**Background**

Builders of packaging and machine-tending lines buy arms from us and fit them into their own cells. They need a floor-mounted, six-axis pick and place arm that lifts cartons and castings between conveyors, fixtures and pallets in two-shift work. The drives and controller stand in a separate cabinet.

**Goals**

- Payload 10 kg, with its centre of mass up to 60 mm in front of the tool face and 50 mm off its axis.
- Reach 1,665 mm from the base axis to the wrist centre.
- The base axis turns through at least 300°.
- At least 150°/s on the three main axes and 350°/s on the wrist axes, each reached within 0.5 s at full reach and load.
- Repeatability ±0.1 mm.
- Every axis holds its load when power fails, and the arm restarts without homing.
- Air at 6 bar and eight 24 V lines for the gripper, available at the elbow.
- Any motor can be exchanged in the cell without taking the arm apart.

**Constraints**

- 400 arms a year. Factory cost of the arm, without cabinet, at most €9,500.
- Mass at most 320 kg.
- The fixed base, with its sockets but without mating plugs, stands within 500 mm across and 650 mm front to back. Customers' floor plates have four M16 anchors on 270 mm front to back by 340 mm across.
- Tool face to ISO 9409-1-50-4-M6.
- 220 V motor supply from the cabinet.
- IP54; indoors, 5 to 40 °C, with dust and splashes.
- We have machining centres, lathes, gear hobbing, painting and assembly, but can't grind gear teeth. Suppliers offer injection moulding, sheet work, forging, extrusion, welding, sand and die casting, rubber parts, heat treatment, cylindrical grinding and electronics.

# The design

## What each axis has to hold

The worst case is the arm stretched level. The load's centre is then 1.70 m from the shoulder axis. With estimated masses of 43 kg for the upper arm, 33 for the elbow, 19 for the forearm and 5 for the wrist, the shoulder holds

9.81 × (43×0.34 + 33×0.70 + 19×1.15 + 5×1.5 + 10×1.70) ≈ 820 N·m.

Reaching 150°/s in 0.5 s takes 5.2 rad/s². The stretched arm has about 125 kg·m² about the base axis, so J1 needs some 660 N·m.

| Axis | Hold / hold and accelerate, N·m | Rated / peak, N·m | Drive |
|---|---|---|---|
| J1 base | 0 / 660 | 770 / 2,300 | 2 kW, 104:1 |
| J2 shoulder | 820 / 1,290 | 1,000 / 2,500 | 3 kW, 102:1 |
| J3 elbow | 260 / 365 | 400 / 1,000 | 1.5 kW, 105:1 |
| J4 forearm roll | 25 / 32 | 54 / 100 | 750 W, 56:1 |
| J5 wrist pitch | 25 / 32 | 34 / 74 | 200 W, 80:1 |
| J6 tool roll | 5 / 6 | 20 / 44 | 200 W, 50:1 |

The ratios follow from speed: 3,000 rpm through 104.4:1 gives J1 172°/s. J1 to J3 get cycloidal reducers with their own main bearings, and J4 to J6 get strain wave units. The elbow's reducer, at 412 N·m, couldn't hold the shoulder's 820.

At rest the J1 bearings see a tilting moment of about 1,000 N·m and those of J4 about 165; braking adds to both. The suppliers must confirm both.

## Where the drives sit

Links of 685 and 760 mm, a 252 mm elbow offset and a shoulder 180 mm ahead of the base axis give 180 + 685 + √(252² + 760²) = 1,666 mm.

| Choice | Taken | Set aside | Why it loses |
|---|---|---|---|
| Shoulder | Geared motor alone | Spring balancer | 1,000 N·m already covers 820; a balancer adds cost and a wearing part |
| J6 motor | In the forearm, by belt and bevel gears | In line behind the tool | The tool face moves from 150 to about 200 mm from the pitch axis; J5 then holds 33 of its 34 N·m |
| J4 gears | 25, 39 and 47 teeth | One pair | Over the same 112.5 mm a pair needs 52 and 98 teeth, which run at 15 m/s, not 7.4 |
| J1 cables | Through a hollow reducer | Rolling loop outside | With an 85 mm bend radius it reaches 206 + 170 = 376 mm from the axis; the base has 250 |
| Upper arm | Ductile iron | Aluminium | The same section bends 2.4 times as far |

The J2 and J3 motors lie on their axes and plug straight into their reducers. J4's motor stands beside its axis, which leaves the middle free for the wrist cables.

## Stiff below the elbow, light above it

At its waist the upper arm is about 129 × 79 mm with 8 mm walls, so I = (79×129³ − 63×113³)/12 ≈ 6.6×10⁶ mm⁴. The shoulder's full peak torque stresses it to 2.5×10⁶ × 65 / 6.6×10⁶ ≈ 25 MPa. Stiffness is what decides: a 100 N load at the tool moves it 0.10 mm through bending of this link, against 0.25 mm in aluminium.

Beyond the elbow, weight decides. Each kilogram in mid-forearm costs 11 N·m at J2, so 16 kg more would use up the remaining 180. Elbow housing, forearm and wrist are therefore aluminium.

## Pieces at 400 a year

| Pieces | Material | Process |
|---|---|---|
| Base | Cast iron | Sand cast, milled |
| Turret, upper arm | Ductile iron | Cored sand castings, milled |
| Elbow housing, forearm, wrist body, gear cover, hood, side covers | Aluminium A356 | Sand cast, milled |
| Spur gears and pinions | 42CrMo4 | Turned from tempered bar, hobbed last |
| Wrist shafts, stop pin, idler pin | 42CrMo4 | Turned; one seal track hardened and ground |
| Cable tubes, trunnion, tool flange | Steel C45 | Turned |
| J1 stop holder, J3 stop block | Steel C45 | Sawn, milled |
| J4 flange, bearing housings, pulleys | Aluminium 6061-T6 | Turned |
| Lids, plates, caps, brackets | Steel S235 | Laser cut; brackets bent |
| Tube liners; gaskets | Acetal; NBR | Turned; die cut |
| Encoder battery board | FR4 | Etched, assembled |

The cost aim settles the castings. Sand patterns suit 400 a year, while die-casting tools for links this long wouldn't be paid back. It also keeps the spur gears unhardened. We can't grind teeth, so they are hobbed in steel that is already tempered, and no later heat moves the flanks. Teeth thinned by 0.04 mm leave 0.1 arc minute at J1, or 0.06 mm at 1.8 m.

The castings need draft, and milled seats raised above the cast skin. The idler pin is pressed 0.022 to 0.044 mm tight into the aluminium elbow. At 60 K above room temperature the fit loses about 0.007 mm, so it stays tight.

## Stopping a run-on

J1 travels ±170°. A 22 mm pin in the base meets a lug under the turret just beyond that. Peak torque puts 2,300/0.148 = 15.5 kN on it. At its tip, 40 mm above the socket, that gives about 590 MPa against 750. A run-on at full speed bends the pin. A sight hole shows it, and holder and pin draw out sideways with the robot still anchored. But a bent pin might let the arm swing on into someone, so the need for a sure stop is missed. How far the stop may give, and what side force that puts on the J1 bearings, has still to be worked out: before release, pin, holder, lug and the base's wall must be sized to stop the stretched arm's ½ × 125 × 2.97² ≈ 550 J, plus the spinning rotor's, with the motor still driving, and proved by a run-on at full speed, load and reach. The model doesn't have this change yet: it still has the 22 mm pin that bends, and a holder, lug and base wall not sized for such a stop.

J2 and J3 have two polyurethane buffers each. It isn't shown that they stop the stretched arm: at J2 it brings ½ × 90 × 2.97² ≈ 400 J plus the rotor's, which must be checked against what the buffers and their seats can take. J4 to J6 have no hard stops and rely on the controller.

## Cables, air and sealing

One harness rises through J1 and loops round J2 to the upper arm. There it plugs into a second, which loops round J3 and passes through J4. Behind a hand hole both can be parted. The loops at J2 and J3 run in conduit.

At J1 the upright part of the bundle, about 345 mm, takes the twist: 170/0.345 = 493°/m, where the 4 mm cable bears 500. That is tight and needs a life test. Acetal liners keep the wires off the steel tubes.

Two 4 mm hoses and eight user lines end on the elbow's lid. O-rings and lip seals close the joints; most covers lie on liquid gasket. The connector plate and battery lid have rubber gaskets.

## Building it and getting at it

1. Fit the J1 reducer to the turret and lower both on the base. Add the cable tube, stop and motor.
2. Add the J2 reducer, upper arm and J2 motor, then the elbow with the J3 and J4 drives.
3. Build wrist and forearm on a bench. Eight M8, reached from the front, join them to J4.
4. Draw in the harnesses and close the covers.

J1's motor comes out under the hood, the wrist motors under the side covers, and the others stand in the open. The brakes are in the motors, so a link must be propped first. An 8 mm key in milled slots resets each axis to zero.

## Against the brief

| Target | Verdict |
|---|---|
| 10 kg at 60 / 50 mm | Met by the drives; tightest is J2, holding 820 of 1,000 N·m. The J1 and J4 bearings are still to be confirmed |
| Reach 1,665 mm | Met, 1,666 |
| Base axis 300° | Met, 340° |
| 150 and 350°/s | Met: 170, 170, 180; 400, 400, 580 |
| 0.5 s to speed | Met on estimated masses; J2 draws on peak torque, 1,290 N·m and about 160 for its own rotor out of 2,500, and J3 and J5 come near their rating |
| ±0.1 mm | To be tested |
| Two-shift work | Not shown: the life of reducers, bearings, belts and unhardened gears has to be worked out for a typical cycle |
| Hold without power | Met: the J2 brake gives 22 × 102 = 2,240 N·m against 820, J3's 840 against 260, and those of J4 to J6 135, 104 and 65 against 25, 25 and 5; J1 carries no weight |
| No homing | Met: absolute encoders with a battery |
| Air and eight lines | Met: two 4 mm hoses at 6 bar and an eight-pin M12 socket on the elbow's lid |
| Motor exchange | Met, with the link propped |
| 320 kg | Specified at 250; the link estimates, with base and turret, add up to about 275; to be weighed |
| Base 500 × 650 mm | Met: 211 mm at most to either side, 557 long |
| Anchors, tool face, 220 V | Met: 18 mm holes on 270 × 340 mm; 31.5 mm pilot and four M6 on a 50 mm circle; 220 V motors |
| IP54, 5 to 40 °C | To be tested; the long liquid-gasket seams are the doubt |
| €9,500 | Not costed: suppliers' prices and our own hours must be added up before release; served by sand castings, hobbed gears, laser-cut sheet, four equal pulleys and no balancer |



design.py (build123d, millimetres) builds the pieces and their assembly, and ends with product, the parts list, where each made piece names the folder of its shop programs. Its other words: bodies: what moves as one, the first standing still; joins: how the copies of a body hold; joints: a tree, each at 0 in the pose drawn; flexible: thin and springy; couples: gears, screws, belts and cables; order: each copy with the way it comes from, and how far; show: about six seconds of the product at work; stands: false if it is held, hung or bolted down; mounted: what a wall, door or bench holds; yearly: how many are made in a year; spec: the ratings, loads, sizes and flows of such a product; turn: leaves its place by turning; drives: what moves each axis; tools: tool points with their payload; unit: two parts of one bought reducer or screw; harnesses: wires and cables with their ends, holds and runs, cut to length; tolerances: datums, sizes and fits that matter, by piece. Part 1 of 5:

FILE: design.py
"""Six-axis pick-and-place arm: 10 kg payload, 1,665 mm reach. It faces -x; the motors of J2 and J3 point to -y."""
import math
from bisect import bisect
from collections import namedtuple
from functools import cache
from itertools import accumulate

from build123d import *


# A face is named by the way it looks ("+y"). Points on it are (y, z), (x, z) or (x, y); levels run along its axis.
# An outline is a list of circles (u, v, r), anticlockwise, joined by tangents; r is negative where it is hollow.
Bolts = namedtuple("Bolts", "size length grip points")
Bore = namedtuple("Bore", "face points d top floor lead lead_l", defaults=[0, 0])
Pocket = namedtuple("Pocket", "face outline top floor")
Tapped = namedtuple("Tapped", "face points size top depth through pitch", defaults=[False, None])
Motor = namedtuple("Motor", "frame corner flange body length cap pilot pilot_h shaft shaft_l shoulder key end_screw bolts sockets")
Cycloid = namedtuple("Cycloid", "seat flange_d flange_t case_d spigot output_d bore case_bolts output_bolts")
CENTRE = ((0, 0),)


def polar(r, angle, about=(0, 0)):
    return about[0] + r * math.cos(math.radians(angle)), about[1] + r * math.sin(math.radians(angle))


def circle(d, count, start=0, about=(0, 0)):
    return tuple(polar(d / 2, start + 360 * k / count, about) for k in range(count))


def grid(du, dv, about=(0, 0)):
    return tuple((about[0] + a * du / 2, about[1] + b * dv / 2) for a, b in ((1, 1), (-1, 1), (-1, -1), (1, -1)))


def oblong(u0, u1, v0, v1, r):
    return ((u1 - r, v1 - r, r), (u0 + r, v1 - r, r), (u0 + r, v0 + r, r), (u1 - r, v0 + r, r))


def shifted(bolts, to):
    return bolts._replace(points=tuple((u + to[0], v + to[1]) for u, v in bolts.points))


def zero_slot(face, start, end, top, floor):
    return Pocket(face, ((*start, ZERO_KEY / 2), (*end, ZERO_KEY / 2)), top, floor)


# ---------------------------------------------------------------- axes and pose
J2_AT = (-180, 500)
UPPER_ARM, ELBOW_OFFSET, FOREARM_L, WRIST_L = 685, 252, 760, 150
LEAN, RISE = 35, 20  # upper arm back from upright; forearm above level
DRAFT = 1.5
PITCH = {3: 0.5, 4: 0.7, 5: 0.8, 6: 1, 8: 1.25, 10: 1.5, 12: 1.75, 16: 2, 20: 2.5}
CLEAR = {3: 3.4, 4: 4.5, 5: 5.5, 6: 6.6, 8: 9, 10: 11, 12: 13.5}
HEAD = {3: (5.5, 2.5), 4: (7, 3), 5: (8.5, 4), 6: (10, 5), 8: (13, 6), 10: (16, 8), 12: (18, 10)}  # ISO 4762: head, key
WASHERS = {5: (5.3, 10, 1), 8: (8.4, 16, 1.6)}  # ISO 7089, 300 HV: under the heads that carry forearm and wrist on aluminium
PLAY, WIDE_PLAY = 0.02, 0.03  # off a spigot, H7/h6; off one of 100 and over
SLIP, RING_NIP, NIP = 0.01, 0.01, 0.03  # on the seat of a bearing ring that stands still, H7; off that of an outer ring that turns, M7; on a pressed pin
LEAD, FLOAT = 0.5, 0.3  # lead-in chamfer; end room where something else locates
EDGE_BREAK = 0.4  # milled off the square edges round the faces of the large castings; small pieces are tumbled
CORD, GLAND_DEPTH, GLAND_W = 2, 1.55, 2.7  # an O-ring and its groove: squeezed 22%
RAMP, RAMP_L = 1.2, 2.08  # the 30 degree lead-in over which an O-ring or a lip goes on
SPIGOT_RINGS = {"J1": 202, "J2": 152, "J3": 126, "J4": 136, "J6": 63, "J1 tube": 46, "J4 tube": 28, "Trunnion": 48}  # free bores: each is stretched 2 to 3% on its groove
MOTOR_CORD, MOTOR_GLAND_DEPTH, MOTOR_GLAND_W = 1.5, 1.15, 2.1  # the same round a motor's pilot
ZERO_KEY = 8  # each axis has a milled slot in both its links; it stands at zero when a key of this width enters the two
DOWEL_D, DOWEL_L, DOWEL_IN = 5, 16, 10  # ISO 2338, and how deep it is pressed in
GREASE_PLUGS = {10: (1, 8), 16: (1.5, 10)}  # DIN 906: pitch, length

# ---------------------------------------------------------------- servo motors; sockets: (across, behind the flange, out from the axis, diameter)
MOTOR_150 = Motor(150, 98, 18, 200, 245, 104, 130, 5, 28, 58, 8, (8, 3), 8, Bolts(10, 35, 18, circle(165, 4, 45)), ((20, 156, 84, 23), (-4, 222, 76, 12)))
MOTOR_130 = Motor(130, 82, 12, 160, 198, 88, 110, 5, 22, 55, 10, (6, 2.5), 6, Bolts(8, 25, 12, circle(145, 4, 45)), ((30, 135, 74, 17), (12, 178, 58, 12)))
MOTOR_100 = Motor(100, 66, 10, 140, 182, 86, 95, 3, 19, 45, 6, (6, 2.5), 6, Bolts(8, 25, 10, circle(115, 4, 45)), ((14, 112, 59, 17), (-8, 158, 52, 12)))
MOTOR_80 = Motor(80, 51, 8, 120, 176, 72, 70, 3, 19, 35, 6, (6, 2.5), 6, Bolts(5, 16, 8, circle(90, 4, 45)), ((-12, 138, 45, 17), (12, 160, 45, 12)))
WRIST_SOCKETS = ((0, 56), (0, 76))  # power and encoder on the 60 frame: across, behind the flange
MOTOR_60 = Motor(60, 40, 7, 84, 108, 54, 50, 3, 14, 30, 13, (5, 2), 5, Bolts(4, 12, 7, circle(70, 4, 45)), ())

# ---------------------------------------------------------------- base
FOOT, FOOT_H, PEDESTAL_R, BASE_H = 196, 28, 180, 172
ANCHORS = grid(270, 340)  # four M16 anchors
BASE_PINS = ((-95, 180), (95, -186))  # two 12 H7 holes locate it in the cell
BOX_X, BOX_HALF, BLOCK_H = 300, 135, 220
DECK_Z, J1_SEAT_Z, WELL_R = 88, 110, 167
BASE_WALL = 10
BASE_CLAMPING = tuple(polar(145, side * a) for a in (45, 110, 160) for side in (-1, 1))  # holes that hold it on the mill, plugged later
TURRET_CLAMPING = ((172, 35), (175, -45), (30, -113), (-26, -114))  # likewise
BOTTOM_Z, BOTTOM_T, BOTTOM_R = 14, 2, PEDESTAL_R + 1  # the cover under the base
BOTTOM_BOLTS = Bolts(4, 10, BOTTOM_T, (*[polar(BOTTOM_R - 4.5, a) for a in range(55, 306, 50)], (210, -130.5), (292, -60), (292, 60), (210, 130.5)))
WINDOW = oblong(-106, 106, 34, 150, 12)
PLATE_T, PANEL_T, WASHER_T, PLATE_Z = 3, 4, 4, 92  # sheet pieces; the connector plate; pinion washers
GASKET_T, GASKET_GAP = 1.5, 1.2
SOCKETS, AIR_INLET, EARTH_AT = ((-38, 0), (42, 0)), (-90, 42), (-88, -38)  # on the plate; 80 apart, for the hoods' levers and a finger
BATTERY_BOX, BATTERY_WINDOW, BOARD_AT, BATTERY_AT = (255, BLOCK_H - 4), oblong(-24, 24, -90, 90, 12), (0, 38), (10, -42)  # x and z of the battery lid's seat; on the lid
BATTERY_LID_HALF, BATTERY_LID_BOLTS = 38, Bolts(4, 12, PLATE_T + GASKET_GAP, (*grid(64, 180), (-32, 0), (32, 0)))
SOCKET_BOLTS = Bolts(4, 10, 5, grid(32, 103))
BOARD, BOARD_T, STANDOFF_L = oblong(-29, 29, -22, 22, 2), 1.6, 10
BOARD_BOLTS = Bolts(3, 6, BOARD_T, grid(50, 36))
PLATE_BOLTS = Bolts(5, 14, PANEL_T + GASKET_GAP, (*grid(232, 134), (0, -67), (0, 67)))
# The J1 stop is a pin in a holder that is screwed to the far wall from outside. The drive's 15.5 kN, 40 above the socket, stress it to 595 of its 750 MPa.
# A run-on at speed bends it, which shows through a sight hole; with J1 at zero, holder and pin draw out through a gate in the turret's skirt
STOP_R, STOP_PIN_D, STOP_PIN_TOP, STOP_SOCKET, STOP_TRACK_Z = 148, 22, 180, (108, 140), 185  # its radius and size; foot and mouth of its socket; the roof of its track
HOLDER_W, HOLDER_H, HOLDER_T, TONGUE_W = 100, 60, 16, 50  # the holder's flange, and its tongue, which is keyed in a notch of the wall
HOLDER_NOSE_Y, HOLDER_STEP_Y, HOLDER_SEAT_Y, HOLDER_Z = 130, 165, 185, STOP_SOCKET[0] + HOLDER_H / 2
HOLDER_BOLTS = Bolts(10, 35, HOLDER_T, grid(76, 36, (0, HOLDER_Z)))
CLIP_D, CLIP_REACH = 20, 24  # a clip's bore, and from its middle to its screw
BASE_CLIP, POST_Z = (-CLIP_REACH, -108), 44  # its screw, and the seats of clip and earth screw
CLIP_BOLT, NUTTED_CLIP_BOLT = Bolts(6, 12, 3, CENTRE), Bolts(6, 16, 3, CENTRE)
EARTH_BOLT, BASE_EARTH, ARM_EARTH = Bolts(5, 10, 1, CENTRE), (150, -56), (-22, 326)  # on a bare seat, over a ring terminal
BATTERY_D, BATTERY_L = 18.5, 50.5  # ER18505
BATTERY_STUD = (BATTERY_AT[0] - CLIP_REACH, BATTERY_AT[1])

# ---------------------------------------------------------------- J1: hollow cycloidal reducer of the RV-100C class
J1_OUTPUT_D, J1_CASE_D, J1_FLANGE_D = 176, 210, 250
J1_FLANGE_Z, J1_TOP_Z = (140, 165), 182
J1_OUTPUT_BOLTS = Bolts(12, 40, 20, circle(142, 9, 20))
J1_CASE_BOLTS = Bolts(10, 40, 25, circle(233, 12))
J1_MODULE, J1_TEETH = 2, (25, 71)
J1_MOTOR_AT = polar(J1_MODULE * sum(J1_TEETH) / 2, -10)
J1_MOTOR_Z, J1_GEAR_Z, J1_BEARING_Z, J1_SEAL_Z = 252, 197, 224, 242
J1_GEAR_BOLTS = Bolts(6, 20, 11, circle(104, 6))
J1_BEARING = (65, 85, 10)  # 6813
J1_TUBE_D, J1_SEAL_D, J1_INPUT_D, J1_GEAR_W = 50, 65, 70, 20
J1_TUBE_BOLTS = Bolts(4, 12, 5, circle(68, 4, 45))
J1_ZERO = 125  # where its zero slots lie
J1_FILLER = (0, 207)  # x, z of the grease way through the far wall
# Spent grease leaves through the carrier's open middle, round the tube, into a sump in the base, so the carrier may be bolted on in any of its nine positions
J1_BORE, SUMP_D, SUMP_Z, SUMP_RING_D, J1_TUBE_Z = 58, 112, 106, 120, DECK_Z + 2
J1_DRAIN, DRAIN_D = (12, 49, 92), 10  # x, y of the way down from the sump; z of the way on through the far wall

# ---------------------------------------------------------------- turret and hood
SKIRT_R, SKIRT_Z, LEDGE_Z, RIM_Z, BUTTRESS_Z = 206, 179, 303, 345, 398
CHEEK_R, CHEEK_Y, CHEEK_RIM_Y, CHEEK_RECESS_R = 112, (-14, 80), -32, 101
CHEEK = ((*J2_AT, CHEEK_R + 1), (-296, 392, -40), (-206, 300, 14), (-165, 240, 12), (-76, 240, 12))  # it runs down into the buttress without a notch
CHEEK_COVE = 12
RIM_X, RIM_Y = -58, -152  # where the buttress and the side lugs end and the hood begins
TURRET_WALL = 9
TURRET_ROWS = [(196, -184, 150, -140, 76, (7, 2.6), 0), (245, -212, 176, -148, 77, (7, 2.6), 0), (305, -226, 190, -151, 77, (7, 2.6), 0),
               (350, -236, 190, -150, 77, (7, 2.6), 0), (BUTTRESS_Z - 16, -250, 186, -145, 77, (7, 2.6), 0)]
TURRET_BOX = oblong(120, 234, 240, 372, 10)
HOOD_FOOT = ((190, 53, 23), (-32, 53, 23), (-32, -122, 23), (62, -58, 80), (176, -52, 38))
HOOD_RINGS = [(349, ((178, 46, 20), (-22, 46, 20), (-22, -113, 20), (62, -57, 72), (168, -52, 31))),
              (455, ((162, 39, 24), (-13, 37, 26), (-13, -103, 26), (64, -55, 70), (155, -54, 31))),  # the sides sweep toward this ring and on to the crown
              (470, ((120, 26, 18), (24, 24, 18), (24, -78, 18), (62, -52, 50), (114, -54, 25)))]
HOOD_WALL, HOOD_FLANGE = 4.5, 7
HOOD_BOLTS = Bolts(5, 16, 6, ((201, 65), (-38, 68), (-38, -137), (203, -67)))
TURRET_GLAND, GLAND_Y = (60, 262), 196  # x, z on the far wall
J2_CABLE_AT = (-84, -68)  # x, y on the buttress
SIDE_BOSSES, SIDE_BOSS_Y = grid(84, 48, (0, 349)), -190  # four M10 for the user's brackets; they are no lifting points
# The robot is lifted by one eyebolt DIN 580 M20 (1,200 kg), which stands on the cheek and comes out afterwards. In the transport pose, the upper arm 10 degrees
# forward and J3 folded to its end, the centre of mass hangs 200 straight below the eye
EYE_AT, EYE_Z = (-138, 12), 618
BRACKET_BOLTS = Bolts(6, 16, PLATE_T, ((-12, -48), (12, -48)))
TRUNK_CLIP_D = 17  # the bore of the clips from the turret to the elbow
# Two buffers on the turret's far side meet the upper arm's flanks end on; their seats are square to a frame that is turned about J2
J2_BUFFER, J2_STOP_TURN, J2_BACK_STOP, J2_FRONT_STOP = 40, 22, (240, 132, -108), (129, 116, -191)
BUFFER_STUD = Bolts(8, 16, 0, CENTRE)

# ---------------------------------------------------------------- J2 and J3: cycloidal reducers of the RV-100N and RV-42N class
NOSE_Y, OUTPUT_Y, HUB_FLOOR_Y = 91, 99, 117
J2 = Cycloid(46, 189, 22, 158, 20, 136, 48, Bolts(8, 35, 22, circle(174, 16, 11.25)), Bolts(10, 35, HUB_FLOOR_Y - OUTPUT_Y, circle(108, 12, 15)))
J3 = Cycloid(54, 159, 20, 132, 17, 112, 36, Bolts(6, 35, 20, circle(146, 16, 11.25)), Bolts(8, 30, HUB_FLOOR_Y - OUTPUT_Y, circle(86, 12, 15)))

# ---------------------------------------------------------------- upper arm (z along it)
ARM_Y, ARM_MID, HUB_R = (85, 178), 132, (110, 88)
ARM_WALL = 8
ARM_ROWS = [(10, -103, 103, 90, 173, 7, ARM_MID), (70, -101, 96, 90, 173, 7, ARM_MID), (140, -89, 80, 90, 173, 7, ARM_MID), (220, -78, 68, 92, 173, 7, ARM_MID),
            (320, -71, 61, 94, 173, 7, ARM_MID), (450, -70, 59, 94, 173, 7, ARM_MID), (550, -72, 61, 92, 173, 7, ARM_MID), (620, -78, 69, 90, 173, 7, ARM_MID),
            (678, -82, 79, 90, 173, 7, ARM_MID)]
HUB_MOUTH, HUB_CAP_D, HUB_CAP_T = 132, 162, PLATE_T
HUB_CAP_BOLTS = Bolts(5, 12, HUB_CAP_T, circle(148, 6))
ARM_HOLES = ((-32, 213), (2, 213), (-40, 530), (-6, 530))  # hold it on the mill; plugged until the user fits a dress pack
ARM_BOSS_Y, HUB_OUTLET_Y = 87, 107  # the bosses round those holes; the grease outlets in the hubs
J3_STOP_AT, STOP_BLOCK, STOP_SEAT_Y = (7, UPPER_ARM - 122), (50, 30, 45), ARM_Y[0] + 4  # the block that the elbow's buffers meet stands in a slot
STOP_BOLTS = Bolts(10, 40, 25, circle(26, 2))
HAND_HOLE_AT, HAND_HOLE, HAND_FRAME = (-5, 371), oblong(-34, 34, -102, 102, 10), 14  # where the two harnesses are plugged together
ARM_COVER_BOLTS = Bolts(5, 12, PLATE_T, (*grid(82, 90), *grid(82, 180), *circle(82, 2), *circle(218, 2, 90)))
ARM_CLIPS, ARM_CLIP_Y, ARM_EARTH_Y = ((-22, 286), (-22, 456)), 120, 112

# ---------------------------------------------------------------- elbow housing (origin on J3) and J4 (origin on the J4 line above J3)
NECK_Y = (-34, 80)
NECK = ((-4, 0, 101), (-34, 117, -17), (-80, 120, 24), (-85, 159, -11), (-124, 200, 26), (-150, 160, 26))
TAIL = ((6, -6, 90), (136, 54, 16), (128, 72, 14), (20, 73, 14))
SHELF, SHELF_Y = oblong(-6, 150, 76, 94, 5), -66
SHELF_Z, SHELF_HOLES = 91, grid(40, 100, (118, 5))  # for the user's valves
TWIN_CLAMP_AT, TWIN_BOLT, TWIN_REACH = (66, -48), Bolts(6, 25, 17, CENTRE), 10  # it holds the two cables of the J3 motor on the shelf
J3_BUFFER, J3_BUFFERS, J3_BUFFER_Z = 30, ((-120, 61), (120, 61)), 54  # size, x and y, and their seats
BARREL_R, BARREL_X = 100, (-180, -92)
J4_MODULE, J4_TEETH, IDLER_TEETH = 1.5, (25, 47), 39  # the idler spans the way to the motor, so the teeth run at 7.4 m/s at most
J4_HEADING = 218
IDLER_AT, J4_MOTOR_AT = (polar(J4_MODULE * teeth / 2, J4_HEADING) for teeth in (J4_TEETH[1] + IDLER_TEETH, sum(J4_TEETH) + 2 * IDLER_TEETH))
IDLER_BEARING, IDLER_PIN_D, IDLER_LIP = (10, 30, 14), 12, 2  # 3200
IDLER_NIP, IDLER_BAND = 0.04, [-0.007, 0.004]  # on the idler's pin, u6 in H6: it stays tight in the warm aluminium
CIRCLIP_D, CIRCLIP_T, CIRCLIP_GROOVE_W, CIRCLIP_LAND = 31.4, 1.2, 1.3, 2.2  # DIN 472 for a bore of 30: it holds the idler on its bearing against the lip
LOBE_R = 63
GUIDE_X, GUIDE_Y, GUIDE_Z, GUIDE_TILT, GUIDE_REACH = -146, 104, -10, 35, 32  # the bracket that guides the conduit toward J3
GUIDE_PITCH, GUIDE_T = 40, 5
GUIDE_BOLTS = Bolts(6, 16, GUIDE_T, circle(GUIDE_PITCH, 2, 90 + GUIDE_TILT, (GUIDE_X, GUIDE_Z)))
CONDUIT_D, J2_CONDUIT_D, CONDUIT_REACH = 31, 24.5, 30
J4_SEAT_X, J4_WALL_X, J4_OUTPUT_X, J4_GEAR_X, J4_MOTOR_X = -150, -136, -190, -120, -80
J4_SEAL_D, J4_INPUT_D, J4_GEAR_W = 45, 42, 12
J4_CASE_D, J4_NECK_D, J4_OUTPUT_D, J4_SLEEVE_D = 142, 100, 110, 32
J4_CASE_BOLTS = Bolts(5, 25, J4_WALL_X - J4_SEAT_X + WASHERS[5][2], circle(128, 12, J4_HEADING + 15))
J4_OUTPUT_BOLTS = Bolts(6, 20, 10, circle(92, 12, 15))
J4_GEAR_BOLTS = Bolts(4, 20, J4_GEAR_W, circle(54, 6))
J4_SLEEVE_BOLTS = Bolts(4, 12, 4, circle(46, 4, 45))
GEAR_COVER_BOLTS = Bolts(5, 20, 10, (*[polar(92, a) for a in (45, 88, 130, 168, 268, 302, 345)],
                                     *[polar(46.5, a, J4_MOTOR_AT) for a in (90, 180, 270)]))  # these three clamp the lobe, beside the flats of the motor
GEAR_COVER_DOWELS = (polar(92, 109), polar(92, 285))
CABLE_BOX, CABLE_BOX_X = ((96, 30, 16), (-14, 30, 16), (2, -36, 32), (96, -52, 16)), -12
LID_BOLTS = Bolts(5, 12, PLATE_T, ((101, 35), (-19, 35), (-15, -53), (101, -57)))
ELBOW_GLAND, J3_GLAND, J4_GLAND, AIR_OUTLET, USER_SOCKET = (-44, 6), (-36, 40), (6, 10), (14, -36), (56, 20)
ELBOW_CLIP, ELBOW_CLIP_X, ELBOW_EARTH, ELBOW_EARTH_X = (45, 14), -52, (78, -32), -72  # y, z of their screws, and their seats
MOTOR_CABLES, ENCODER_CABLE, DATA_PAIR, HOSE_D = {2: 9.6, 3: 7, 4: 5.7}, 5.2, 4, 4  # diameters

# ---------------------------------------------------------------- forearm and covers
ADAPTER_X = (-204, -182)
FOREARM_SEAT_X, FOREARM_ANGLES = -220, [side * a for side in (1, -1) for a in range(42, 139, 32)]  # its screws go in from the front, over and under the neck
FOREARM_BOLTS = Bolts(8, 35, ADAPTER_X[0] - FOREARM_SEAT_X + WASHERS[8][2], tuple(polar(86, a) for a in FOREARM_ANGLES))
FOREARM_PILOT, FOREARM_DOWEL = 120, ((86, 0),)
SEAM_Y, COVER_Y, WEB_Y, FORK_Y, FORK_X = 82, 110, 62, 48, -636
SEAM = ((-760, 0, 60), (-562, -374, -360), (-338, 24, 86), (-290, -36, 24), (-302, 32, 28), (-318, 80, 20), (-450, -500, 598), (-783, 44, 20))
COVER_FACE = ((-762, 2, 46), (-560, -358, -360), (-336, 2, 50), (-298, -24, 16), (-306, 32, 20), (-322, 73, 14), (-450, -500, 585), (-781, 38, 14))
COVER_BOLTS = Bolts(5, 16, 7, ((-777, -50), (-482, -15), (-333, -54), (-322, 92), (-560, 80), (-782, 56)))
WRIST_CLIP, WRIST_CLIP_D, WRIST_CLIP_REACH, WRIST_CLIP_Y = (-552, 20), 10, 14, 28  # x, z of its screw; bore; from there to its screw; its seat
FOREARM_EARTH = (-576, 36)  # level with that seat
FOREARM_CLAMPING = tuple((x, z) for x in (-614, -411) for z in (10, 32, 54))  # holes in both webs hold it on its milled seam while the fork is bored
COVER_WALL, FOREARM_WALL = 4.5, 7
PULLEY_TEETH, BELT_PITCH, BELT_W = 24, 5, 9  # HTD 5M
BELTS = {-1: 950, 1: 700}  # by side: J5 on the near, J6 on the far one
WRIST_MOTOR_Z = 46
WRIST_MOTORS = {side: (-FOREARM_L + math.sqrt(((belt - PULLEY_TEETH * BELT_PITCH) / 2) ** 2 - WRIST_MOTOR_Z ** 2), WRIST_MOTOR_Z) for side, belt in BELTS.items()}
MOTOR_PLATE, MOTOR_PLATE_T = oblong(-50, 50, -32, 32, 12), 4
MOTOR_PLATE_BOLTS = Bolts(5, 14, MOTOR_PLATE_T, grid(84, 24))
PULLEY_Y, PULLEY_L = WEB_Y + MOTOR_60.shoulder, 18

# ---------------------------------------------------------------- wrist (origin where J4, J5 and J6 meet)
HUB_Y, WRIST_NOSE = 40, 124
WRIST_BOSS, WRIST_BOSS_Y = (-88, 0), -48  # an M5 for the clip of the user's hose
WRIST_ROWS = [(-126, -47, 47, -45, 45, 2.1, 0), (-118, -51, 51, -45, 45, 2.5, 0), (-100, -57, 57, -45, 45, 3.2, 0), (-76, -58, 58, -45, 45, 3.6, 0),
              (-62, -53, 53, -42, 42, 3.6, 0), (-48, -40, 40, -38, 38, 3.4, 0), (-30, -35, 35, -36, 36, 3.2, 0), (0, -34, 34, -36, 36, 3.2, 0)]
J5_CASE_D, J5_FLANGE_D, J5_OUTPUT_D, J5_OUTPUT_Y, J5_PILOT_D = 76, 94, 56, 37, 24  # strain wave unit of size 20
FORK_BOLTS = Bolts(5, 20, 8, circle(85, 8, 0))
J5_OUTPUT_BOLTS = Bolts(5, 16, 8 + WASHERS[5][2], circle(38, 8, 22.5))
TRUNNION_D, TRUNNION_BOLTS = 52, Bolts(4, 12, 5, circle(64, 4, 45))
SUPPORT_BEARING, SUPPORT_Y = (40, 62, 12), 53  # 6908
SHAFT_BEARING = (15, 28, 7)  # 6902
CROSS_BEARINGS, J6_BEARINGS = (30, 60), (30, 82)  # from the wrist centre
SHIM = (20, 27.9, 0.5)  # DIN 988 20 x 28, picked from 0.3 to 0.7 to set each mitre gear's cone distance
SPRING_GAP, CROSS_SEAL, TRUNNION_END = 2, (20, 30, 5), 74  # the room of a wave spring; the lip seal between gear case and belt
SPRING_BORE, SPRING_D, SPRING_T, SPRING_FREE = 20.5, 27.5, 0.45, 2.75  # the wave spring, and its free height
CARTRIDGE_D, CARTRIDGE_X, WAVE_X, WAVE_HUB = 44, 84, 100, 15
CARTRIDGE_BOLTS = Bolts(4, 14, 8, circle(58, 4, 45))
MITRE_MODULE, MITRE_TEETH, MITRE_FRONT = 1.5, 24, 13
J6_CASE_D, J6_FLANGE_D, J6_OUTPUT_X = 68, 88, 135  # strain wave unit of size 17
J6_CASE_BOLTS = Bolts(4, 14, 6, circle(78, 8, 22.5))
SHAFT_END_D, SHAFT_KEY = 10, (3, 1.2)  # seats of the mitre gears and of the J6 wave generator
TOOL_BOLTS = Bolts(5, 12, 4, circle(22, 6))

# ---------------------------------------------------------------- frames of the links, as posed
GROUND = Location()
SHOULDER = Pos(J2_AT[0], 0, J2_AT[1])
J2_STOPS = SHOULDER * Rot(0, J2_STOP_TURN, 0)
ARM = SHOULDER * Rot(0, LEAN, 0)
ARM_TOP = ARM * Pos(0, 0, UPPER_ARM)
ELBOW = ARM_TOP * Rot(0, RISE - LEAN, 0)
FOREARM = ELBOW * Pos(0, 0, ELBOW_OFFSET)
WRIST = FOREARM * Pos(-FOREARM_L, 0, 0)


# ================================================================ modelling aids
def spigot(d):
    """The radius of what slides into a bore of d."""
    return (d - (PLAY if d < 100 else WIDE_PLAY)) / 2


def sense(face):
    return 1 if face[0] == "+" else -1


def point(face, level, u=0, v=0):
    return Vector({"x": (level, u, v), "y": (u, level, v), "z": (u, v, level)}[face[1]])


def at(face, level, u=0, v=0):
    """A place whose z looks the way that the face does."""
    return Plane(point(face, level, u, v), point(face, 0, 1, 0), point(face, sense(face))).location


def side_face(side):
    return "+y" if side > 0 else "-y"


def tangents(outline, grow=0):
    """Start, middle and end of each arc of an outline."""
    rings = [(u, v, r + grow) for u, v, r in outline]
    ways = [math.degrees(math.atan2(b[1] - a[1], b[0] - a[0]) - math.acos((a[2] - b[2]) / math.dist(a[:2], b[:2]))) for a, b in zip(rings, rings[1:] + rings[:1])]
    arcs = []
    for (u, v, r), come, go in zip(rings, ways[-1:] + ways, ways):
        turn = (go - come) % 360 if r > 0 else -((come - go) % 360)
        arcs.append([polar(r, come + turn * t, (u, v)) for t in (0, 0.5, 1)])
    return arcs


def contour(face, level, outline, grow=0):
    arcs = [[point(face, level, *p) for p in arc] for arc in tangents(outline, grow)]
    return Wire([edge for arc, onward in zip(arcs, arcs[1:] + arcs[:1]) for edge in (Edge.make_three_point_arc(*arc), Edge.make_line(arc[2], onward[0]))])


def prism(face, outline, start, end, grow=0):
    return Solid.extrude(Face(contour(face, start, outline, grow)), point(face, end - start))


def drafted(face, outline, start, end, edge=0, grow=0, draft=DRAFT):
    """An outline drawn from start to end with draft, its far edge rounded."""
    place = at(("+" if end > start else "-") + face[1], start)
    flat = Face(contour(face, start, outline, grow).moved(place.inverse()))
    solid = Solid.extrude_taper(flat if flat.normal_at().Z > 0 else -flat, (0, 0, abs(end - start)), draft)
    if solid.center().Z < 0:
        solid = solid.mirror(Plane.XY)
    return (solid.fillet(edge, solid.faces().sort_by(Axis.Z)[-1].edges()) if edge else solid).moved(place)


def slab(outline, y0, y1, edge0=0, edge1=0, mid=0, grow=0):
    """An outline drawn both ways from the parting at y = mid."""
    return drafted("+y", outline, mid, y0, edge0, grow) + drafted("+y", outline, mid, y1, edge1, grow)


def half_section(*corners):
    """The sketch of a round piece about z: corners (r, z), or (r, z, radius) where they are rounded."""
    with BuildSketch(Plane.XZ) as sketch:
        Polygon(*[c[:2] for c in corners], align=None)
        for r, z, radius in (c for c in corners if len(c) == 3):
            fillet(sketch.vertices().sort_by_distance((r, z, 0))[0], radius)
    return sketch.sketch


def turned(place, *corners):
    return Solid.revolve(half_section(*corners).face(), 360, Axis.Z).moved(place)


def boss(face, centre, d, start, end, edge=0, draft=2):
    """A round boss that is d across at its end."""
    rim = (d / 2, end, edge) if edge else (d / 2, end)
    return turned(at("+" + face[1], 0, *centre), (0, start), (d / 2 + abs(end - start) * math.tan(math.radians(draft)), start), rim, (0, end))


def tapped(face, top, bolts, through=0):
    """The threads that these bolts go into; through: the wall's thickness, if they pass it."""
    return Tapped(face, bolts.points, bolts.size, top, through or bolts.length - bolts.grip + math.ceil(2 * PITCH[bolts.size]), bool(through))


def clearance(face, top, floor, bolts):
    return Bore(face, bolts.points, CLEAR[bolts.size], top, floor)


def grease_port(name, face, centres, level, inside, size=10):
    """Each grease room has one to fill and, beyond its gears, one to let out; all open to the outside"""
    (pitch, length), wall = GREASE_PLUGS[size], abs(level - inside)
    through = wall < 2 * length
    return {name + "_spot": Bore(face, centres, size + 6, level + 6 * sense(face), level), name + "_way": Bore(face, centres, size - pitch, level, inside),
            name + "_thread": Tapped(face, centres, size, level, wall if through else length + 2 * pitch, through, pitch)}


def drill_depth(cut):
    return cut.depth + (0 if cut.through else math.ceil(2 * PITCH[cut.size]))


def machine(*cuts, frame=GROUND):
    """Takes bores, pockets and tapped holes out of the part being built."""
    tools = []
    for cut in cuts:
        if isinstance(cut, Pocket):
            tools.append(prism(cut.face, cut.outline, cut.top, cut.floor))
            continue
        if isinstance(cut, Tapped):
            r, deep = cut.size / 2, drill_depth(cut)
            core = r - (cut.pitch or PITCH[cut.size]) / 2
            wall = [(r, 0), (r, -cut.depth)] + ([] if cut.through else [(core, -cut.depth), (core, -deep)])
        else:
            r, deep = cut.d / 2, abs(cut.top - cut.floor)
            wall = ([(r + cut.lead, 0), (r, -(cut.lead_l or cut.lead))] if cut.lead else [(r, 0)]) + [(r, -deep)]
        tool = turned(GROUND, (0, 0), *wall, (0, -deep))
        tools += [tool.moved(at(cut.face, cut.top, *p)) for p in cut.points]
    add([tool.moved(frame) for tool in tools], mode=Mode.SUBTRACT, clean=False)


def threads(*cuts):
    return [{"male": False, "d": c.size, "pitch": c.pitch or PITCH[c.size], "from": point(c.face, c.top, *p), "to": point(c.face, c.top - sense(c.face) * c.depth, *p)}
            for c in cuts if isinstance(c, Tapped) for p in c.points]


def flowing_section(x, y0, y1, z0, z1, n, mid, slope):
    """The outline across x: y0 to y1 wide at the parting mid, z0 to z1 high; n from 2, an ellipse, to 7, nearly square."""
    y, half, edges = (y0 + y1) / 2, (y1 - y0) / 2, []
    for high, power in zip((z1 - mid, z0 - mid), n):
        lean = slope * abs(high)
        turns = [k * math.pi / 400 for k in range(401)]
        rise = [abs(math.sin(t)) ** (2 / power) if 0 < k < 400 else 0 for k, t in enumerate(turns)]
        fine = [Vector(x, y + (half - lean * r) * math.copysign(abs(math.cos(t)) ** (2 / power), math.cos(t)), mid + high * r) for t, r in zip(turns, rise)]
        run = [0, *accumulate((b - a).length for a, b in zip(fine, fine[1:]))]
        spots = [(bisect(run, s := run[-1] * k / 16) - 1, s) for k in range(1, 16)]
        poles = [fine[0], *(fine[i] + (fine[i + 1] - fine[i]) * ((s - run[i]) / (run[i + 1] - run[i])) for i, s in spots), fine[-1]]
        edges.append(Edge.make_bspline(poles, [0] * 3 + list(range(15)) + [14] * 3, 3))
    return Wire(edges)


def flowing(rows, plane, wall=0, count=12, crown=0):
    """A smooth body through rows (x, y0, y1, z0, z1, n, mid), drafted from mid; with wall, the room inside it; crown rounds its end."""
    flat = [(r[0], r[1] + wall, r[2] - wall, r[3] + wall, r[4] - wall, *(r[5] if isinstance(r[5], tuple) else (r[5], r[5])), r[6]) for r in rows]
    steps = [b[0] - a[0] for a, b in zip(flat, flat[1:])]
    rates = [[(v - u) / h for u, v in zip(a, b)] for a, b, h in zip(flat, flat[1:], steps)]
    slopes = [rates[0], *([2 * p * q / (p + q) if p * q > 0 else 0 for p, q in zip(a, b)] for a, b in zip(rates, rates[1:])), rates[-1]]
    wires = []
    for i in range(count):
        s, k = i * sum(steps) / (count - 1), 0
        while k < len(steps) - 1 and s > steps[k]:
            s, k = s - steps[k], k + 1
        t, h = s / steps[k], steps[k]
        r = [(1 + 2 * t) * (1 - t) ** 2 * a + t * (1 - t) ** 2 * h * p + t * t * (3 - 2 * t) * b + t * t * (t - 1) * h * q for a, b, p, q in zip(flat[k], flat[k + 1], slopes[k], slopes[k + 1])]
        wires.append(plane * flowing_section(*r[:5], r[5:7], r[7], math.tan(math.radians(DRAFT))))
    body = Solid.make_loft(wires)
    if crown:
        ring = lambda inset, rise: plane * flowing_section(r[0] + rise, r[1] + inset, r[2] - inset, r[3] + inset, r[4] - inset, r[5:7], r[7], math.tan(math.radians(DRAFT)))
        rings = [ring(*polar(crown, 180 - angle, (crown, 0))) for angle in (0, 22, 44, 66, 88)]
        ridge = plane * flowing_section(r[0] + crown + 4, r[1] + crown + 14, r[2] - crown - 14, r[7] - 0.5, r[7] + 0.5, r[5:7], r[7], 0)
        body += [Solid.make_loft(rings), Solid.make_loft([rings[-1], ridge], True)]
    return body


UPRIGHT = Plane((0, 0, 0), (0, 0, 1), (0, 1, 0))  # rows run along z and part at a level of y
LENGTHWISE = Plane((0, 0, 0), (1, 0, 0), (0, -1, 0))  # rows run along x and part at y = 0


# ================================================================ castings
def gusset(root, toe, high, low=FOOT_H, thick=12):
    """A rib that falls from the pedestal to a foot."""
    run = math.dist(root, toe)
    sides = [Wire.make_polygon([(x, -thick / 2 - h / 25, 16), (x, thick / 2 + h / 25, 16), (x, thick / 2, h - 3), (x, thick / 2 - 3, h), (x, 3 - thick / 2, h), (x, -thick / 2, h - 3)])
             for x, h in ((0, high), (run, low))]
    return Solid.make_loft(sides, True).moved(Pos(*root) * Rot(0, 0, math.degrees(math.atan2(toe[1] - root[1], toe[0] - root[0]))))


BASE_FEET = [oblong(x0, x1, *sorted((side * 118, side * (FOOT + 4))), 16) for x0, x1 in ((-FOOT, -42), (72, FOOT)) for side in (-1, 1)]
SOLE_Z, BASE_POSTS = 8, (BASE_CLIP, BASE_EARTH)


@cache
def base_body():
    with BuildPart() as body:
        revolve(half_section((0, SOLE_Z), (PEDESTAL_R + 2, SOLE_Z), (PEDESTAL_R - 2, BASE_H, 3), (0, BASE_H)), Axis.Z)
        add(drafted("+z", oblong(-186, 186, -186, 186, 20), SOLE_Z, 22, 4))
        add([drafted("+z", foot, 0, FOOT_H, 4) for foot in BASE_FEET])
        add(drafted("+z", oblong(60, BOX_X + 5.8, -BOX_HALF - 2, BOX_HALF + 2, 12), SOLE_Z + 4, BASE_H - 2, 6))
        add(drafted("+z", oblong(216, BOX_X - 4, -112, 112, 10), BASE_H - 10, BLOCK_H, 5))
        for side in (-1, 1):
            add(gusset((-134, side * 106), (-186, side * 188), 128, FOOT_H - 2))
            add(drafted("+z", oblong(-80, -36, *sorted((side * 150, side * 186)), 8), SOLE_Z + 4, BASE_H - 8, 3))
            add(gusset((-60, side * 176), (-60, side * 197), BASE_H - 12, FOOT_H - 2, 24))
            add(gusset((178, side * 128), (178, side * 194), 76, FOOT_H - 2))
            add(drafted("+z", oblong(62, 100, *sorted((side * 130, side * 176)), 8), SOLE_Z + 4, BASE_H - 8, 5))
        add(drafted("+z", oblong(-60, 72, 140, HOLDER_SEAT_Y + 6, 8), SOLE_Z, BASE_H - 2, 2))  # pad of the stop holder and the drain plug
        # the well for the J1 reducer
        revolve(half_section((0, J1_SEAT_Z + 5), (100, J1_SEAT_Z + 5, 3), (104, J1_SEAT_Z - 4, 3), (WELL_R - 3, J1_SEAT_Z - 4, 6), (WELL_R, BASE_H + 1), (0, BASE_H + 1)), Axis.Z, mode=Mode.SUBTRACT)
    return body.part


@cache
def base_room():
    with BuildPart() as room:
        add(drafted("+z", oblong(60, BOX_X - 14, BASE_WALL - BOX_HALF, BOX_HALF - BASE_WALL, 16), -4, BASE_H - 2 - BASE_WALL, 5))
        add(drafted("+z", oblong(226, BOX_X - 20, -102, 102, 8), BASE_H - 24, BLOCK_H - BASE_WALL, 5))
        with Locations((0, 0, DECK_Z - 1)):
            Cylinder(PEDESTAL_R - 2, 100, align=(Align.CENTER, Align.CENTER, Align.MIN), mode=Mode.SUBTRACT)
        revolve(half_section((0, -4), (PEDESTAL_R - 8, -4), (PEDESTAL_R - BASE_WALL, DECK_Z, 6), (J1_TUBE_D / 2 - 2.5, DECK_Z, 3), (J1_TUBE_D / 2 - 3.5, J1_SEAT_Z + 8), (0, J1_SEAT_Z + 8)), Axis.Z)
        add(prism("+x", WINDOW, BOX_X - 30, BOX_X + 12))
        add([boss("-z", p, 18, DECK_Z + 2, POST_Z - 2) for p in BASE_POSTS], mode=Mode.SUBTRACT)
        add(prism("+y", oblong(J1_DRAIN[0] - 12, J1_DRAIN[0] + 12, J1_DRAIN[2] - 14, J1_SEAT_Z, 10), J1_DRAIN[1] - 10, PEDESTAL_R), mode=Mode.SUBTRACT)
    return room.part


BASE_CUTS = dict(
    seat=Bore("+z", CENTRE, J1_OUTPUT_D, J1_SEAT_Z + 5, J1_SEAT_Z, LEAD),
    reducer_holes=clearance("-z", DECK_Z, J1_SEAT_Z, J1_OUTPUT_BOLTS),
    reducer_spots=Bore("-z", J1_OUTPUT_BOLTS.points, 22, DECK_Z - 1, DECK_Z + 2),
    clamping=Bore("+z", BASE_CLAMPING, 7, J1_SEAT_Z - 4, DECK_Z),
    sump=Bore("+z", CENTRE, SUMP_D, J1_SEAT_Z, SUMP_Z),
    tube_spot=Bore("-z", CENTRE, 82, DECK_Z - 11, J1_TUBE_Z),
    tube_seat=Bore("-z", CENTRE, J1_TUBE_D, J1_TUBE_Z, SUMP_Z + 1, RAMP, RAMP_L),
    tube_threads=tapped("-z", J1_TUBE_Z, J1_TUBE_BOLTS),
    drain_mouth=Bore("+z", (J1_DRAIN[:2],), DRAIN_D, SUMP_Z, J1_DRAIN[2]),
    **grease_port("drain", "+y", (J1_DRAIN[::2],), HOLDER_SEAT_Y - 1, J1_DRAIN[1] - 3, 16),
    zero_slot=zero_slot("+z", polar(WELL_R - 6, J1_ZERO), polar(PEDESTAL_R + 4, J1_ZERO), BASE_H + 1, BASE_H - 5),
    pins=Bore("-z", BASE_PINS, 12, 0, 14),
    bottom_ring=Bore("-z", CENTRE, 2 * BOTTOM_R + 3, 0, BOTTOM_Z),
    bottom_frame=Pocket("-z", oblong(100, BOX_X + 14, -BOX_HALF - 3, BOX_HALF + 3, 12), 0, BOTTOM_Z),
    bottom_threads=tapped("-z", BOTTOM_Z, BOTTOM_BOLTS),
    anchors=Bore("-z", ANCHORS, 18, 0, FOOT_H),
    anchor_spots=Bore("+z", ANCHORS, 34, FOOT_H + 1, FOOT_H - 2),
    holder_notch=Pocket("+z", oblong(-TONGUE_W / 2 - 0.05, TONGUE_W / 2 + 0.05, 145, 205, 11), BASE_H + 1, STOP_SOCKET[0] - 4),  # it also drains the well
    holder_seat=Pocket("+y", oblong(-100, 110, J1_DRAIN[2] - 14, 200, 5), HOLDER_SEAT_Y + 6, HOLDER_SEAT_Y),
    holder_threads=tapped("+y", HOLDER_SEAT_Y, HOLDER_BOLTS, 28),
    post_seats=Bore("-z", BASE_POSTS, 22, POST_Z - 3, POST_Z),
    clip_thread=tapped("-z", POST_Z, shifted(CLIP_BOLT, BASE_CLIP)),
    earth_thread=tapped("-z", POST_Z, shifted(EARTH_BOLT, BASE_EARTH)),
    lid_face=Pocket("+z", oblong(200, BOX_X + 10, -125, 125, 5), BLOCK_H + 1, BATTERY_BOX[1]),
    lid_window=Pocket("+z", [(x + BATTERY_BOX[0], y, r) for x, y, r in BATTERY_WINDOW], BATTERY_BOX[1], BLOCK_H - BASE_WALL - 8),
    lid_threads=tapped("+z", BATTERY_BOX[1], shifted(BATTERY_LID_BOLTS, (BATTERY_BOX[0], 0))),
    rear_face=Pocket("+x", oblong(-150, 150, 0, 190, 5), BOX_X + 8, BOX_X),
    plate_threads=tapped("+x", BOX_X, shifted(PLATE_BOLTS, (0, PLATE_Z))))


def make_base():
    with BuildPart() as base:
        add(base_body())
        add(base_room(), mode=Mode.SUBTRACT)
        for cut in BASE_CUTS.values():
            machine(cut)
    return base.part


def over_rim(wall=0, stock=0):
    """What the turret leaves free for the hood."""
    return Solid.make_box(320, 300, 120, Plane((RIM_X - wall, RIM_Y - wall, RIM_Z - wall + stock)))


def arm_reliefs(wall=0):
    """Where the upper arm passes the ledge while a buffer gives"""
    ways = (((440, -100, 6), (440, -20, 6), (250, -20, 6), (286, -90, 16)), oblong(20, J2_FRONT_STOP[0], -225, -100, 8))
    return [drafted("+y", outline, SKIRT_R, CHEEK_Y[1] + 3 - wall, grow=wall).moved(J2_STOPS) for outline in ways]


def back_stop_pad(half, low, high):
    x, y, z = J2_BACK_STOP
    return drafted("+y", oblong(x - half, x + half, z + low, z + high, 6), CHEEK_Y[1] - 14, y + half, 3).moved(J2_STOPS)


def cheek_cove():
    """The blend from the cheek's near face into the buttress."""
    rings = [polar(CHEEK_COVE, 270 - angle, (CHEEK_COVE - 1.5, BUTTRESS_Z + CHEEK_COVE)) for angle in (0, 30, 60, 90)]
    return Solid.make_loft([contour("+z", z, oblong(-214 - out, -76 + out, CHEEK_RIM_Y - out, 0, 8)) for out, z in rings])


@cache
def turret_body():
    (near, far), (x, z) = CHEEK_Y, J2_AT
    with BuildPart() as body:
        add(flowing(TURRET_ROWS, UPRIGHT, crown=16))
        add(slab(TURRET_BOX, -94, far, 5, 5))
        revolve(half_section((0, J1_FLANGE_Z[1]), (131, J1_FLANGE_Z[1]), (STOP_R - 15, STOP_TRACK_Z, 3), (STOP_R + 14, STOP_TRACK_Z, 3), (STOP_R + 15, SKIRT_Z - 3, 2),
                             (SKIRT_R, SKIRT_Z, 3), (SKIRT_R, 208, 5), (200, 212, 3), (200, 226, 5), (196, 231, 5), (195, LEDGE_Z - 3, 10), (0, LEDGE_Z + 12)), Axis.Z)
        add([slab(CHEEK, CHEEK_RIM_Y, far, 5, 4), cheek_cove()])
        add(boss("+y", J2_AT, 2 * CHEEK_RECESS_R, CHEEK_RIM_Y - 1, near) & drafted("+y", oblong(x - 120, x + 120, z - 84, z + 120, 5), CHEEK_RIM_Y - 1, 0), mode=Mode.SUBTRACT)
        add(slab(((*polar(100, 90, J2_AT), 16), (*polar(122, 90, J2_AT), 11)), -6, far - 2, 3, 3))  # lug of the J2 zero slot
        add(slab(oblong(x, EYE_AT[0] + 25, z + 80, EYE_Z + 3, 4), near + 1, EYE_AT[1] + 25, 2, 2))  # seat of the lifting eye
        add([boss("-y", centre, 26, -130, SIDE_BOSS_Y, 3) for centre in SIDE_BOSSES])
        add([drafted("+y", oblong(u - 9, u + 9, LEDGE_Z - 10, v, 4), -130, SIDE_BOSS_Y + 8, 2) for u, v in SIDE_BOSSES[:2]])
        add([boss("+y", TURRET_GLAND, 46, 164, GLAND_Y + 2), boss("+y", J1_FILLER, 30, 190, SKIRT_R + 4)])
        add(drafted("+z", oblong(-12.5, 12.5, -STOP_R - 8, 20 - STOP_R, 3), STOP_TRACK_Z + 2, J1_FLANGE_Z[1] + 1))  # the lug that meets the stop pin
        add(arm_reliefs(), mode=Mode.SUBTRACT)
        add(back_stop_pad(28, -32, 4))
    return body.part


J1_PAD = [(*p, 18) for p in grid(100, 100, J1_MOTOR_AT)]

@cache
def turret_room():
    with BuildPart() as room:
        add(flowing(TURRET_ROWS, UPRIGHT, TURRET_WALL + 1, crown=6))
        add(prism("+y", oblong(120, 222, 250, 350, 6), -84, 66))
        add(over_rim(12), mode=Mode.SUBTRACT)
        revolve(half_section((0, 189), (190, 189, 6), (186, LEDGE_Z - 12, 6), (0, LEDGE_Z + 2)), Axis.Z)
        add(arm_reliefs(TURRET_WALL + 1), mode=Mode.SUBTRACT)
        add(prism("+z", HOOD_FOOT, LEDGE_Z + 8, RIM_Z + 10, -17))
        add([boss("-z", p, 16, RIM_Z + 12, RIM_Z - 22, 4) for p in HOOD_BOLTS.points], mode=Mode.SUBTRACT)
        # the gear case in its floor
        revolve(half_section((0, 180), (STOP_R + 22, 180), (STOP_R + 21, STOP_TRACK_Z + 12, 6), (131, STOP_TRACK_Z + 12), (130, 204, 5), (91, 204, 5), (90, 236, 8), (56, 236, 4),
                             (55, J1_MOTOR_Z - 1), (0, J1_MOTOR_Z - 1)), Axis.Z, mode=Mode.SUBTRACT)
        add(boss("+z", J1_MOTOR_AT, 80, 184, 240), mode=Mode.SUBTRACT)
        add(prism("+y", oblong(-15, 15, 170, J1_FILLER[1] + 15, 12), 80, 200), mode=Mode.SUBTRACT)
        add(prism("+z", J1_PAD, 230, J1_MOTOR_Z + 2, -2), mode=Mode.SUBTRACT)
        add(prism("+z", oblong(-30, 40, -60, -36, 10), 230, J1_MOTOR_Z + 2), mode=Mode.SUBTRACT)
        # a web under the cheek, and the backing of the three stops
        add(prism("+y", oblong(-280, -78, 170, BUTTRESS_Z + 20, 5), -24, -12), mode=Mode.SUBTRACT)
        add(prism("+z", oblong(-36, 36, -195, -120, 10), 180, 201), mode=Mode.SUBTRACT)
        add([back_stop_pad(18, -28, 0), prism("+x", oblong(112, 200, 210, LEDGE_Z + 4, 4), -14, 0)], mode=Mode.SUBTRACT)
        add(boss("+x", J2_FRONT_STOP[1:], 44, J2_FRONT_STOP[0], J2_FRONT_STOP[0] + 28, 6).moved(J2_STOPS), mode=Mode.SUBTRACT)
    return room.part


def motor_gland(face, level, motor, centre):
    """The counterbore for the O-ring on a motor's pilot."""
    return Bore(face, (centre,), motor.pilot + 2 * MOTOR_GLAND_W, level, level - sense(face) * MOTOR_GLAND_DEPTH)


def cycloid_seat(unit, motor, motor_y, centre):
    """The seats of a cycloidal reducer, on the far side, and of its motor, on the near side; both are cut from the far side in one set-up."""
    (x, z), half = centre, motor.frame / 2 + 1.5
    return dict(
        flange_recess=Bore("+y", (centre,), unit.flange_d + 4, CHEEK_Y[1], unit.seat, LEAD),
        reducer_seat=Bore("+y", (centre,), unit.case_d, unit.seat, unit.seat - unit.spigot - 3, RAMP, RAMP_L),
        reducer_threads=tapped("+y", unit.seat, shifted(unit.case_bolts, centre)),
        motor_face=Pocket("-y", oblong(x - half, x + half, z - half, z + half, round(motor.frame / 7.5)), motor_y - 3, motor_y),
        motor_gland=motor_gland("-y", motor_y, motor, centre),
        motor_seat=Bore("+y", (centre,), motor.pilot, motor_y + 27, motor_y - 3),
        motor_threads=tapped("-y", motor_y, shifted(motor.bolts, centre)))


def cycloid_room(unit, motor, near, centre):
    """The cored grease room between motor and reducer, with stock for the seats."""
    floor, throat = near + 28, motor.pilot / 2 - 5
    return turned(at("+y", 0, *centre), (0, near - 1), (throat, near - 1), (throat, floor), (unit.case_d / 2 - 3, floor), (unit.case_d / 2 - 3, unit.seat + 3),
                  (unit.flange_d / 2 - 1, unit.seat + 3), (unit.flange_d / 2 - 1, CHEEK_Y[1] + 1), (0, CHEEK_Y[1] + 1))


J1_BEARING_TOP = J1_BEARING_Z + J1_BEARING[2] + FLOAT
J2_MOTOR_Y, J3_MOTOR_Y = CHEEK_Y[0] + 2, NECK_Y[0] + 2
TURRET_CUTS = dict(
    **cycloid_seat(J2, MOTOR_150, J2_MOTOR_Y, J2_AT),
    j1_seat=Bore("-z", CENTRE, J1_CASE_D, J1_FLANGE_Z[1], 191, RAMP, RAMP_L),
    j1_threads=tapped("-z", J1_FLANGE_Z[1], J1_CASE_BOLTS),
    gear_room=Bore("-z", CENTRE, 160, 191, J1_BEARING_Z - 1),
    bearing_seat=Bore("-z", CENTRE, J1_BEARING[1] + SLIP, J1_BEARING_Z - 1, J1_BEARING_TOP, LEAD),
    bearing_relief=Bore("-z", CENTRE, 78, J1_BEARING_TOP, J1_BEARING_TOP + 2),
    tube_way=Bore("-z", CENTRE, J1_TUBE_D + 6, J1_BEARING_TOP, J1_SEAL_Z + 1),
    zero_slot=zero_slot("-z", polar(WELL_R, J1_ZERO), polar(SKIRT_R + 6, J1_ZERO), SKIRT_Z - 4, SKIRT_Z + 3),
    stop_gate=Pocket("-z", oblong(-TONGUE_W / 2, TONGUE_W / 2, STOP_R, SKIRT_R + 14, 11), SKIRT_Z - 4, STOP_PIN_TOP + 2),
    rim=Pocket("+z", oblong(RIM_X, 260, RIM_Y, 120, 11), RIM_Z + 3, RIM_Z),
    j2_zero_slot=zero_slot("+y", polar(CHEEK_R + 2, 90, J2_AT), polar(CHEEK_R + 26, 90, J2_AT), CHEEK_Y[1] + 1, CHEEK_Y[1] - 6),
    clamping=Bore("-z", TURRET_CLAMPING, 7, J1_FLANGE_Z[1] - 3, 206),
    hood_threads=tapped("+z", RIM_Z, HOOD_BOLTS),
    deck=Pocket("+z", (*J1_PAD[:2], (-20, -45, 12), (-20, -51, 12), *J1_PAD[2:]), J1_MOTOR_Z + 3, J1_MOTOR_Z),
    j1_motor_gland=motor_gland("+z", J1_MOTOR_Z, MOTOR_130, J1_MOTOR_AT),
    j1_motor_seat=Bore("+z", (J1_MOTOR_AT,), MOTOR_130.pilot, J1_MOTOR_Z - MOTOR_GLAND_DEPTH, J1_MOTOR_Z - 7, 0.3),
    pinion_room=Bore("+z", (J1_MOTOR_AT,), 59, J1_MOTOR_Z - 7, 190),
    j1_motor_threads=tapped("+z", J1_MOTOR_Z, shifted(MOTOR_130.bolts, J1_MOTOR_AT)),
    seal_mouth=Bore("+z", CENTRE, J1_SEAL_D + 5, J1_MOTOR_Z + 3, J1_SEAL_Z + 8),
    seal_seat=Bore("+z", CENTRE, J1_SEAL_D, J1_SEAL_Z + 8, J1_SEAL_Z),
    bracket_threads=tapped("+z", J1_MOTOR_Z, BRACKET_BOLTS),
    cable_spot=Bore("+z", (J2_CABLE_AT,), 36, BUTTRESS_Z + 5, BUTTRESS_Z),
    cable_thread=Tapped("+z", (J2_CABLE_AT,), 25, BUTTRESS_Z, 14, True, 1.5),
    **grease_port("j1_grease", "+z", ((-8, -72),), 234, J1_BEARING_Z - 1),
    **grease_port("j1_filler", "+y", (J1_FILLER,), SKIRT_R + 2, 79, 16),
    **grease_port("j2_grease", "+z", ((J2_AT[0], 12),), J2_AT[1] + 127, J2_AT[1] + 59),
    eye_seat=Bore("+z", (EYE_AT,), 44, EYE_Z + 4, EYE_Z),
    eye_thread=Tapped("+z", (EYE_AT,), 20, EYE_Z, 34),
    side_threads=Tapped("-y", SIDE_BOSSES, 10, SIDE_BOSS_Y, 20),
    gland_spot=Bore("+y", (TURRET_GLAND,), 50, GLAND_Y + 3, GLAND_Y),
    gland_thread=Tapped("+y", (TURRET_GLAND,), 32, GLAND_Y, 28, True, 1.5))
J2_STOP_CUTS = [dict(buffer_seat=Bore(face, (centre,), J2_BUFFER + 6, level + 8 * sense(face), level), buffer_thread=tapped(face, level, shifted(BUFFER_STUD, centre)))
                for face, centre, level in (("+z", J2_BACK_STOP[:2], J2_BACK_STOP[2]), ("-x", J2_FRONT_STOP[1:], J2_FRONT_STOP[0]))]


def make_turret():
    with BuildPart() as turret:
        add(turret_body())
        add([over_rim(stock=3), turret_room()], mode=Mode.SUBTRACT)
        add(cycloid_room(J2, MOTOR_150, CHEEK_Y[0], J2_AT), mode=Mode.SUBTRACT)
        machine(*TURRET_CUTS.values())
        machine(*[cut for cuts in J2_STOP_CUTS for cut in cuts.values()], frame=J2_STOPS)
    return turret.part


def between(low, high, share):
    return [tuple(a + (b - a) * share for a, b in zip(*pair)) for pair in zip(low, high)]


def hood_shell(wall=0):
    (z0, foot), (z1, shoulder), (z2, crown) = HOOD_RINGS
    start, wires = -0.05 * bool(wall), []
    for t in (start + (1 - start) * k / 9 for k in range(10)):
        level = (1 - t) ** 2 * z0 + 2 * t * (1 - t) * (z1 - wall / 4) + t * t * (z2 - wall)
        wires.append(contour("+z", level, between(between(foot, shoulder, t), between(shoulder, crown, t), t), -wall))
    return Solid.make_loft(wires)


def hood_outside(stock=0):
    return drafted("+z", HOOD_FOOT, RIM_Z - stock, RIM_Z + HOOD_FLANGE, 2) + hood_shell()


HOOD_CUTS = dict(holes=clearance("-z", RIM_Z, RIM_Z + HOOD_FLANGE, HOOD_BOLTS), spots=Bore("+z", HOOD_BOLTS.points, 10, RIM_Z + 20, RIM_Z + HOOD_BOLTS.grip))


def make_hood():
    with BuildPart() as hood:
        add(hood_outside())
        add(hood_shell(HOOD_WALL), mode=Mode.SUBTRACT)
        machine(*HOOD_CUTS.values())
    return hood.part


ARM_WINDOW = [(x + HAND_HOLE_AT[0], z + HAND_HOLE_AT[1], r) for x, z, r in HAND_HOLE]


def round_stop(across, along, r):
    return oblong(J3_STOP_AT[0] - across / 2, J3_STOP_AT[0] + across / 2, J3_STOP_AT[1] - along / 2, J3_STOP_AT[1] + along / 2, r)


@cache
def upper_arm_body():
    near, far = ARM_Y
    with BuildPart() as body:
        add(flowing(ARM_ROWS, UPRIGHT, count=16))
        for z, r in zip((0, UPPER_ARM), HUB_R):
            add(turned(at("+y", 0, 0, z), (0, near), (r - 1.5, near, 4), (r, ARM_MID), (r - 1.5, far - 3, min(r - 86, 12)), (HUB_CAP_D / 2 + 2, far - 2), (HUB_CAP_D / 2 + 1, far + 2), (0, far + 2)))
        add([boss("-y", centre, 24, near + 14, ARM_BOSS_Y, 3) for centre in ARM_HOLES])
        add(drafted("+y", oblong(-16, 46, 100, 152, 12), near + 12, near, 3))  # lug of the J2 zero slot
        add(slab(oblong(-92, -56, 166, 216, 8), near + 2, 156, 4, 4, ARM_MID))  # pad that meets the forward buffer
        add(drafted("+y", round_stop(STOP_BLOCK[0] + 30, STOP_BLOCK[1] + 4, 6), near + 14, near, 2))
        add(drafted("+y", ARM_WINDOW, far - 14, far + 2, grow=HAND_FRAME + 1))
    return body.part


@cache
def upper_arm_room():
    with BuildPart() as room:
        add(flowing(ARM_ROWS, UPRIGHT, ARM_WALL, 16))
        for z, r, unit in zip((0, UPPER_ARM), HUB_R, (J2, J3)):
            add(boss("+y", (0, z), unit.case_d + 22, ARM_Y[0], HUB_FLOOR_Y + 3, 6), mode=Mode.SUBTRACT)
            add(turned(at("+y", 0, 0, z), (0, HUB_FLOOR_Y + 2), (r - 13, HUB_FLOOR_Y + 2, 5), (r - 13, ARM_Y[1] - 18, 4), (HUB_MOUTH / 2, ARM_Y[1] - 17), (HUB_MOUTH / 2, ARM_Y[1] + 3), (0, ARM_Y[1] + 3)))
        add(drafted("+y", round_stop(STOP_BLOCK[0] + 4, STOP_BLOCK[1], 12), ARM_Y[0], STOP_SEAT_Y + 27, 5), mode=Mode.SUBTRACT)
        add(prism("+y", oblong(50, 90, 205, 275, 8), *ARM_Y), mode=Mode.SUBTRACT)  # backs the flank that meets the rear buffer
        add([boss("+y", p, 16, ARM_Y[0], ARM_CLIP_Y + 2) for p in ARM_CLIPS] + [boss("+y", ARM_EARTH, 16, ARM_Y[0], ARM_EARTH_Y + 2)], mode=Mode.SUBTRACT)
        add(prism("+y", ARM_WINDOW, ARM_Y[1] - 18, ARM_Y[1], HAND_FRAME), mode=Mode.SUBTRACT)
        add(prism("+y", ARM_WINDOW, ARM_MID, ARM_Y[1] + 3))
    return room.part
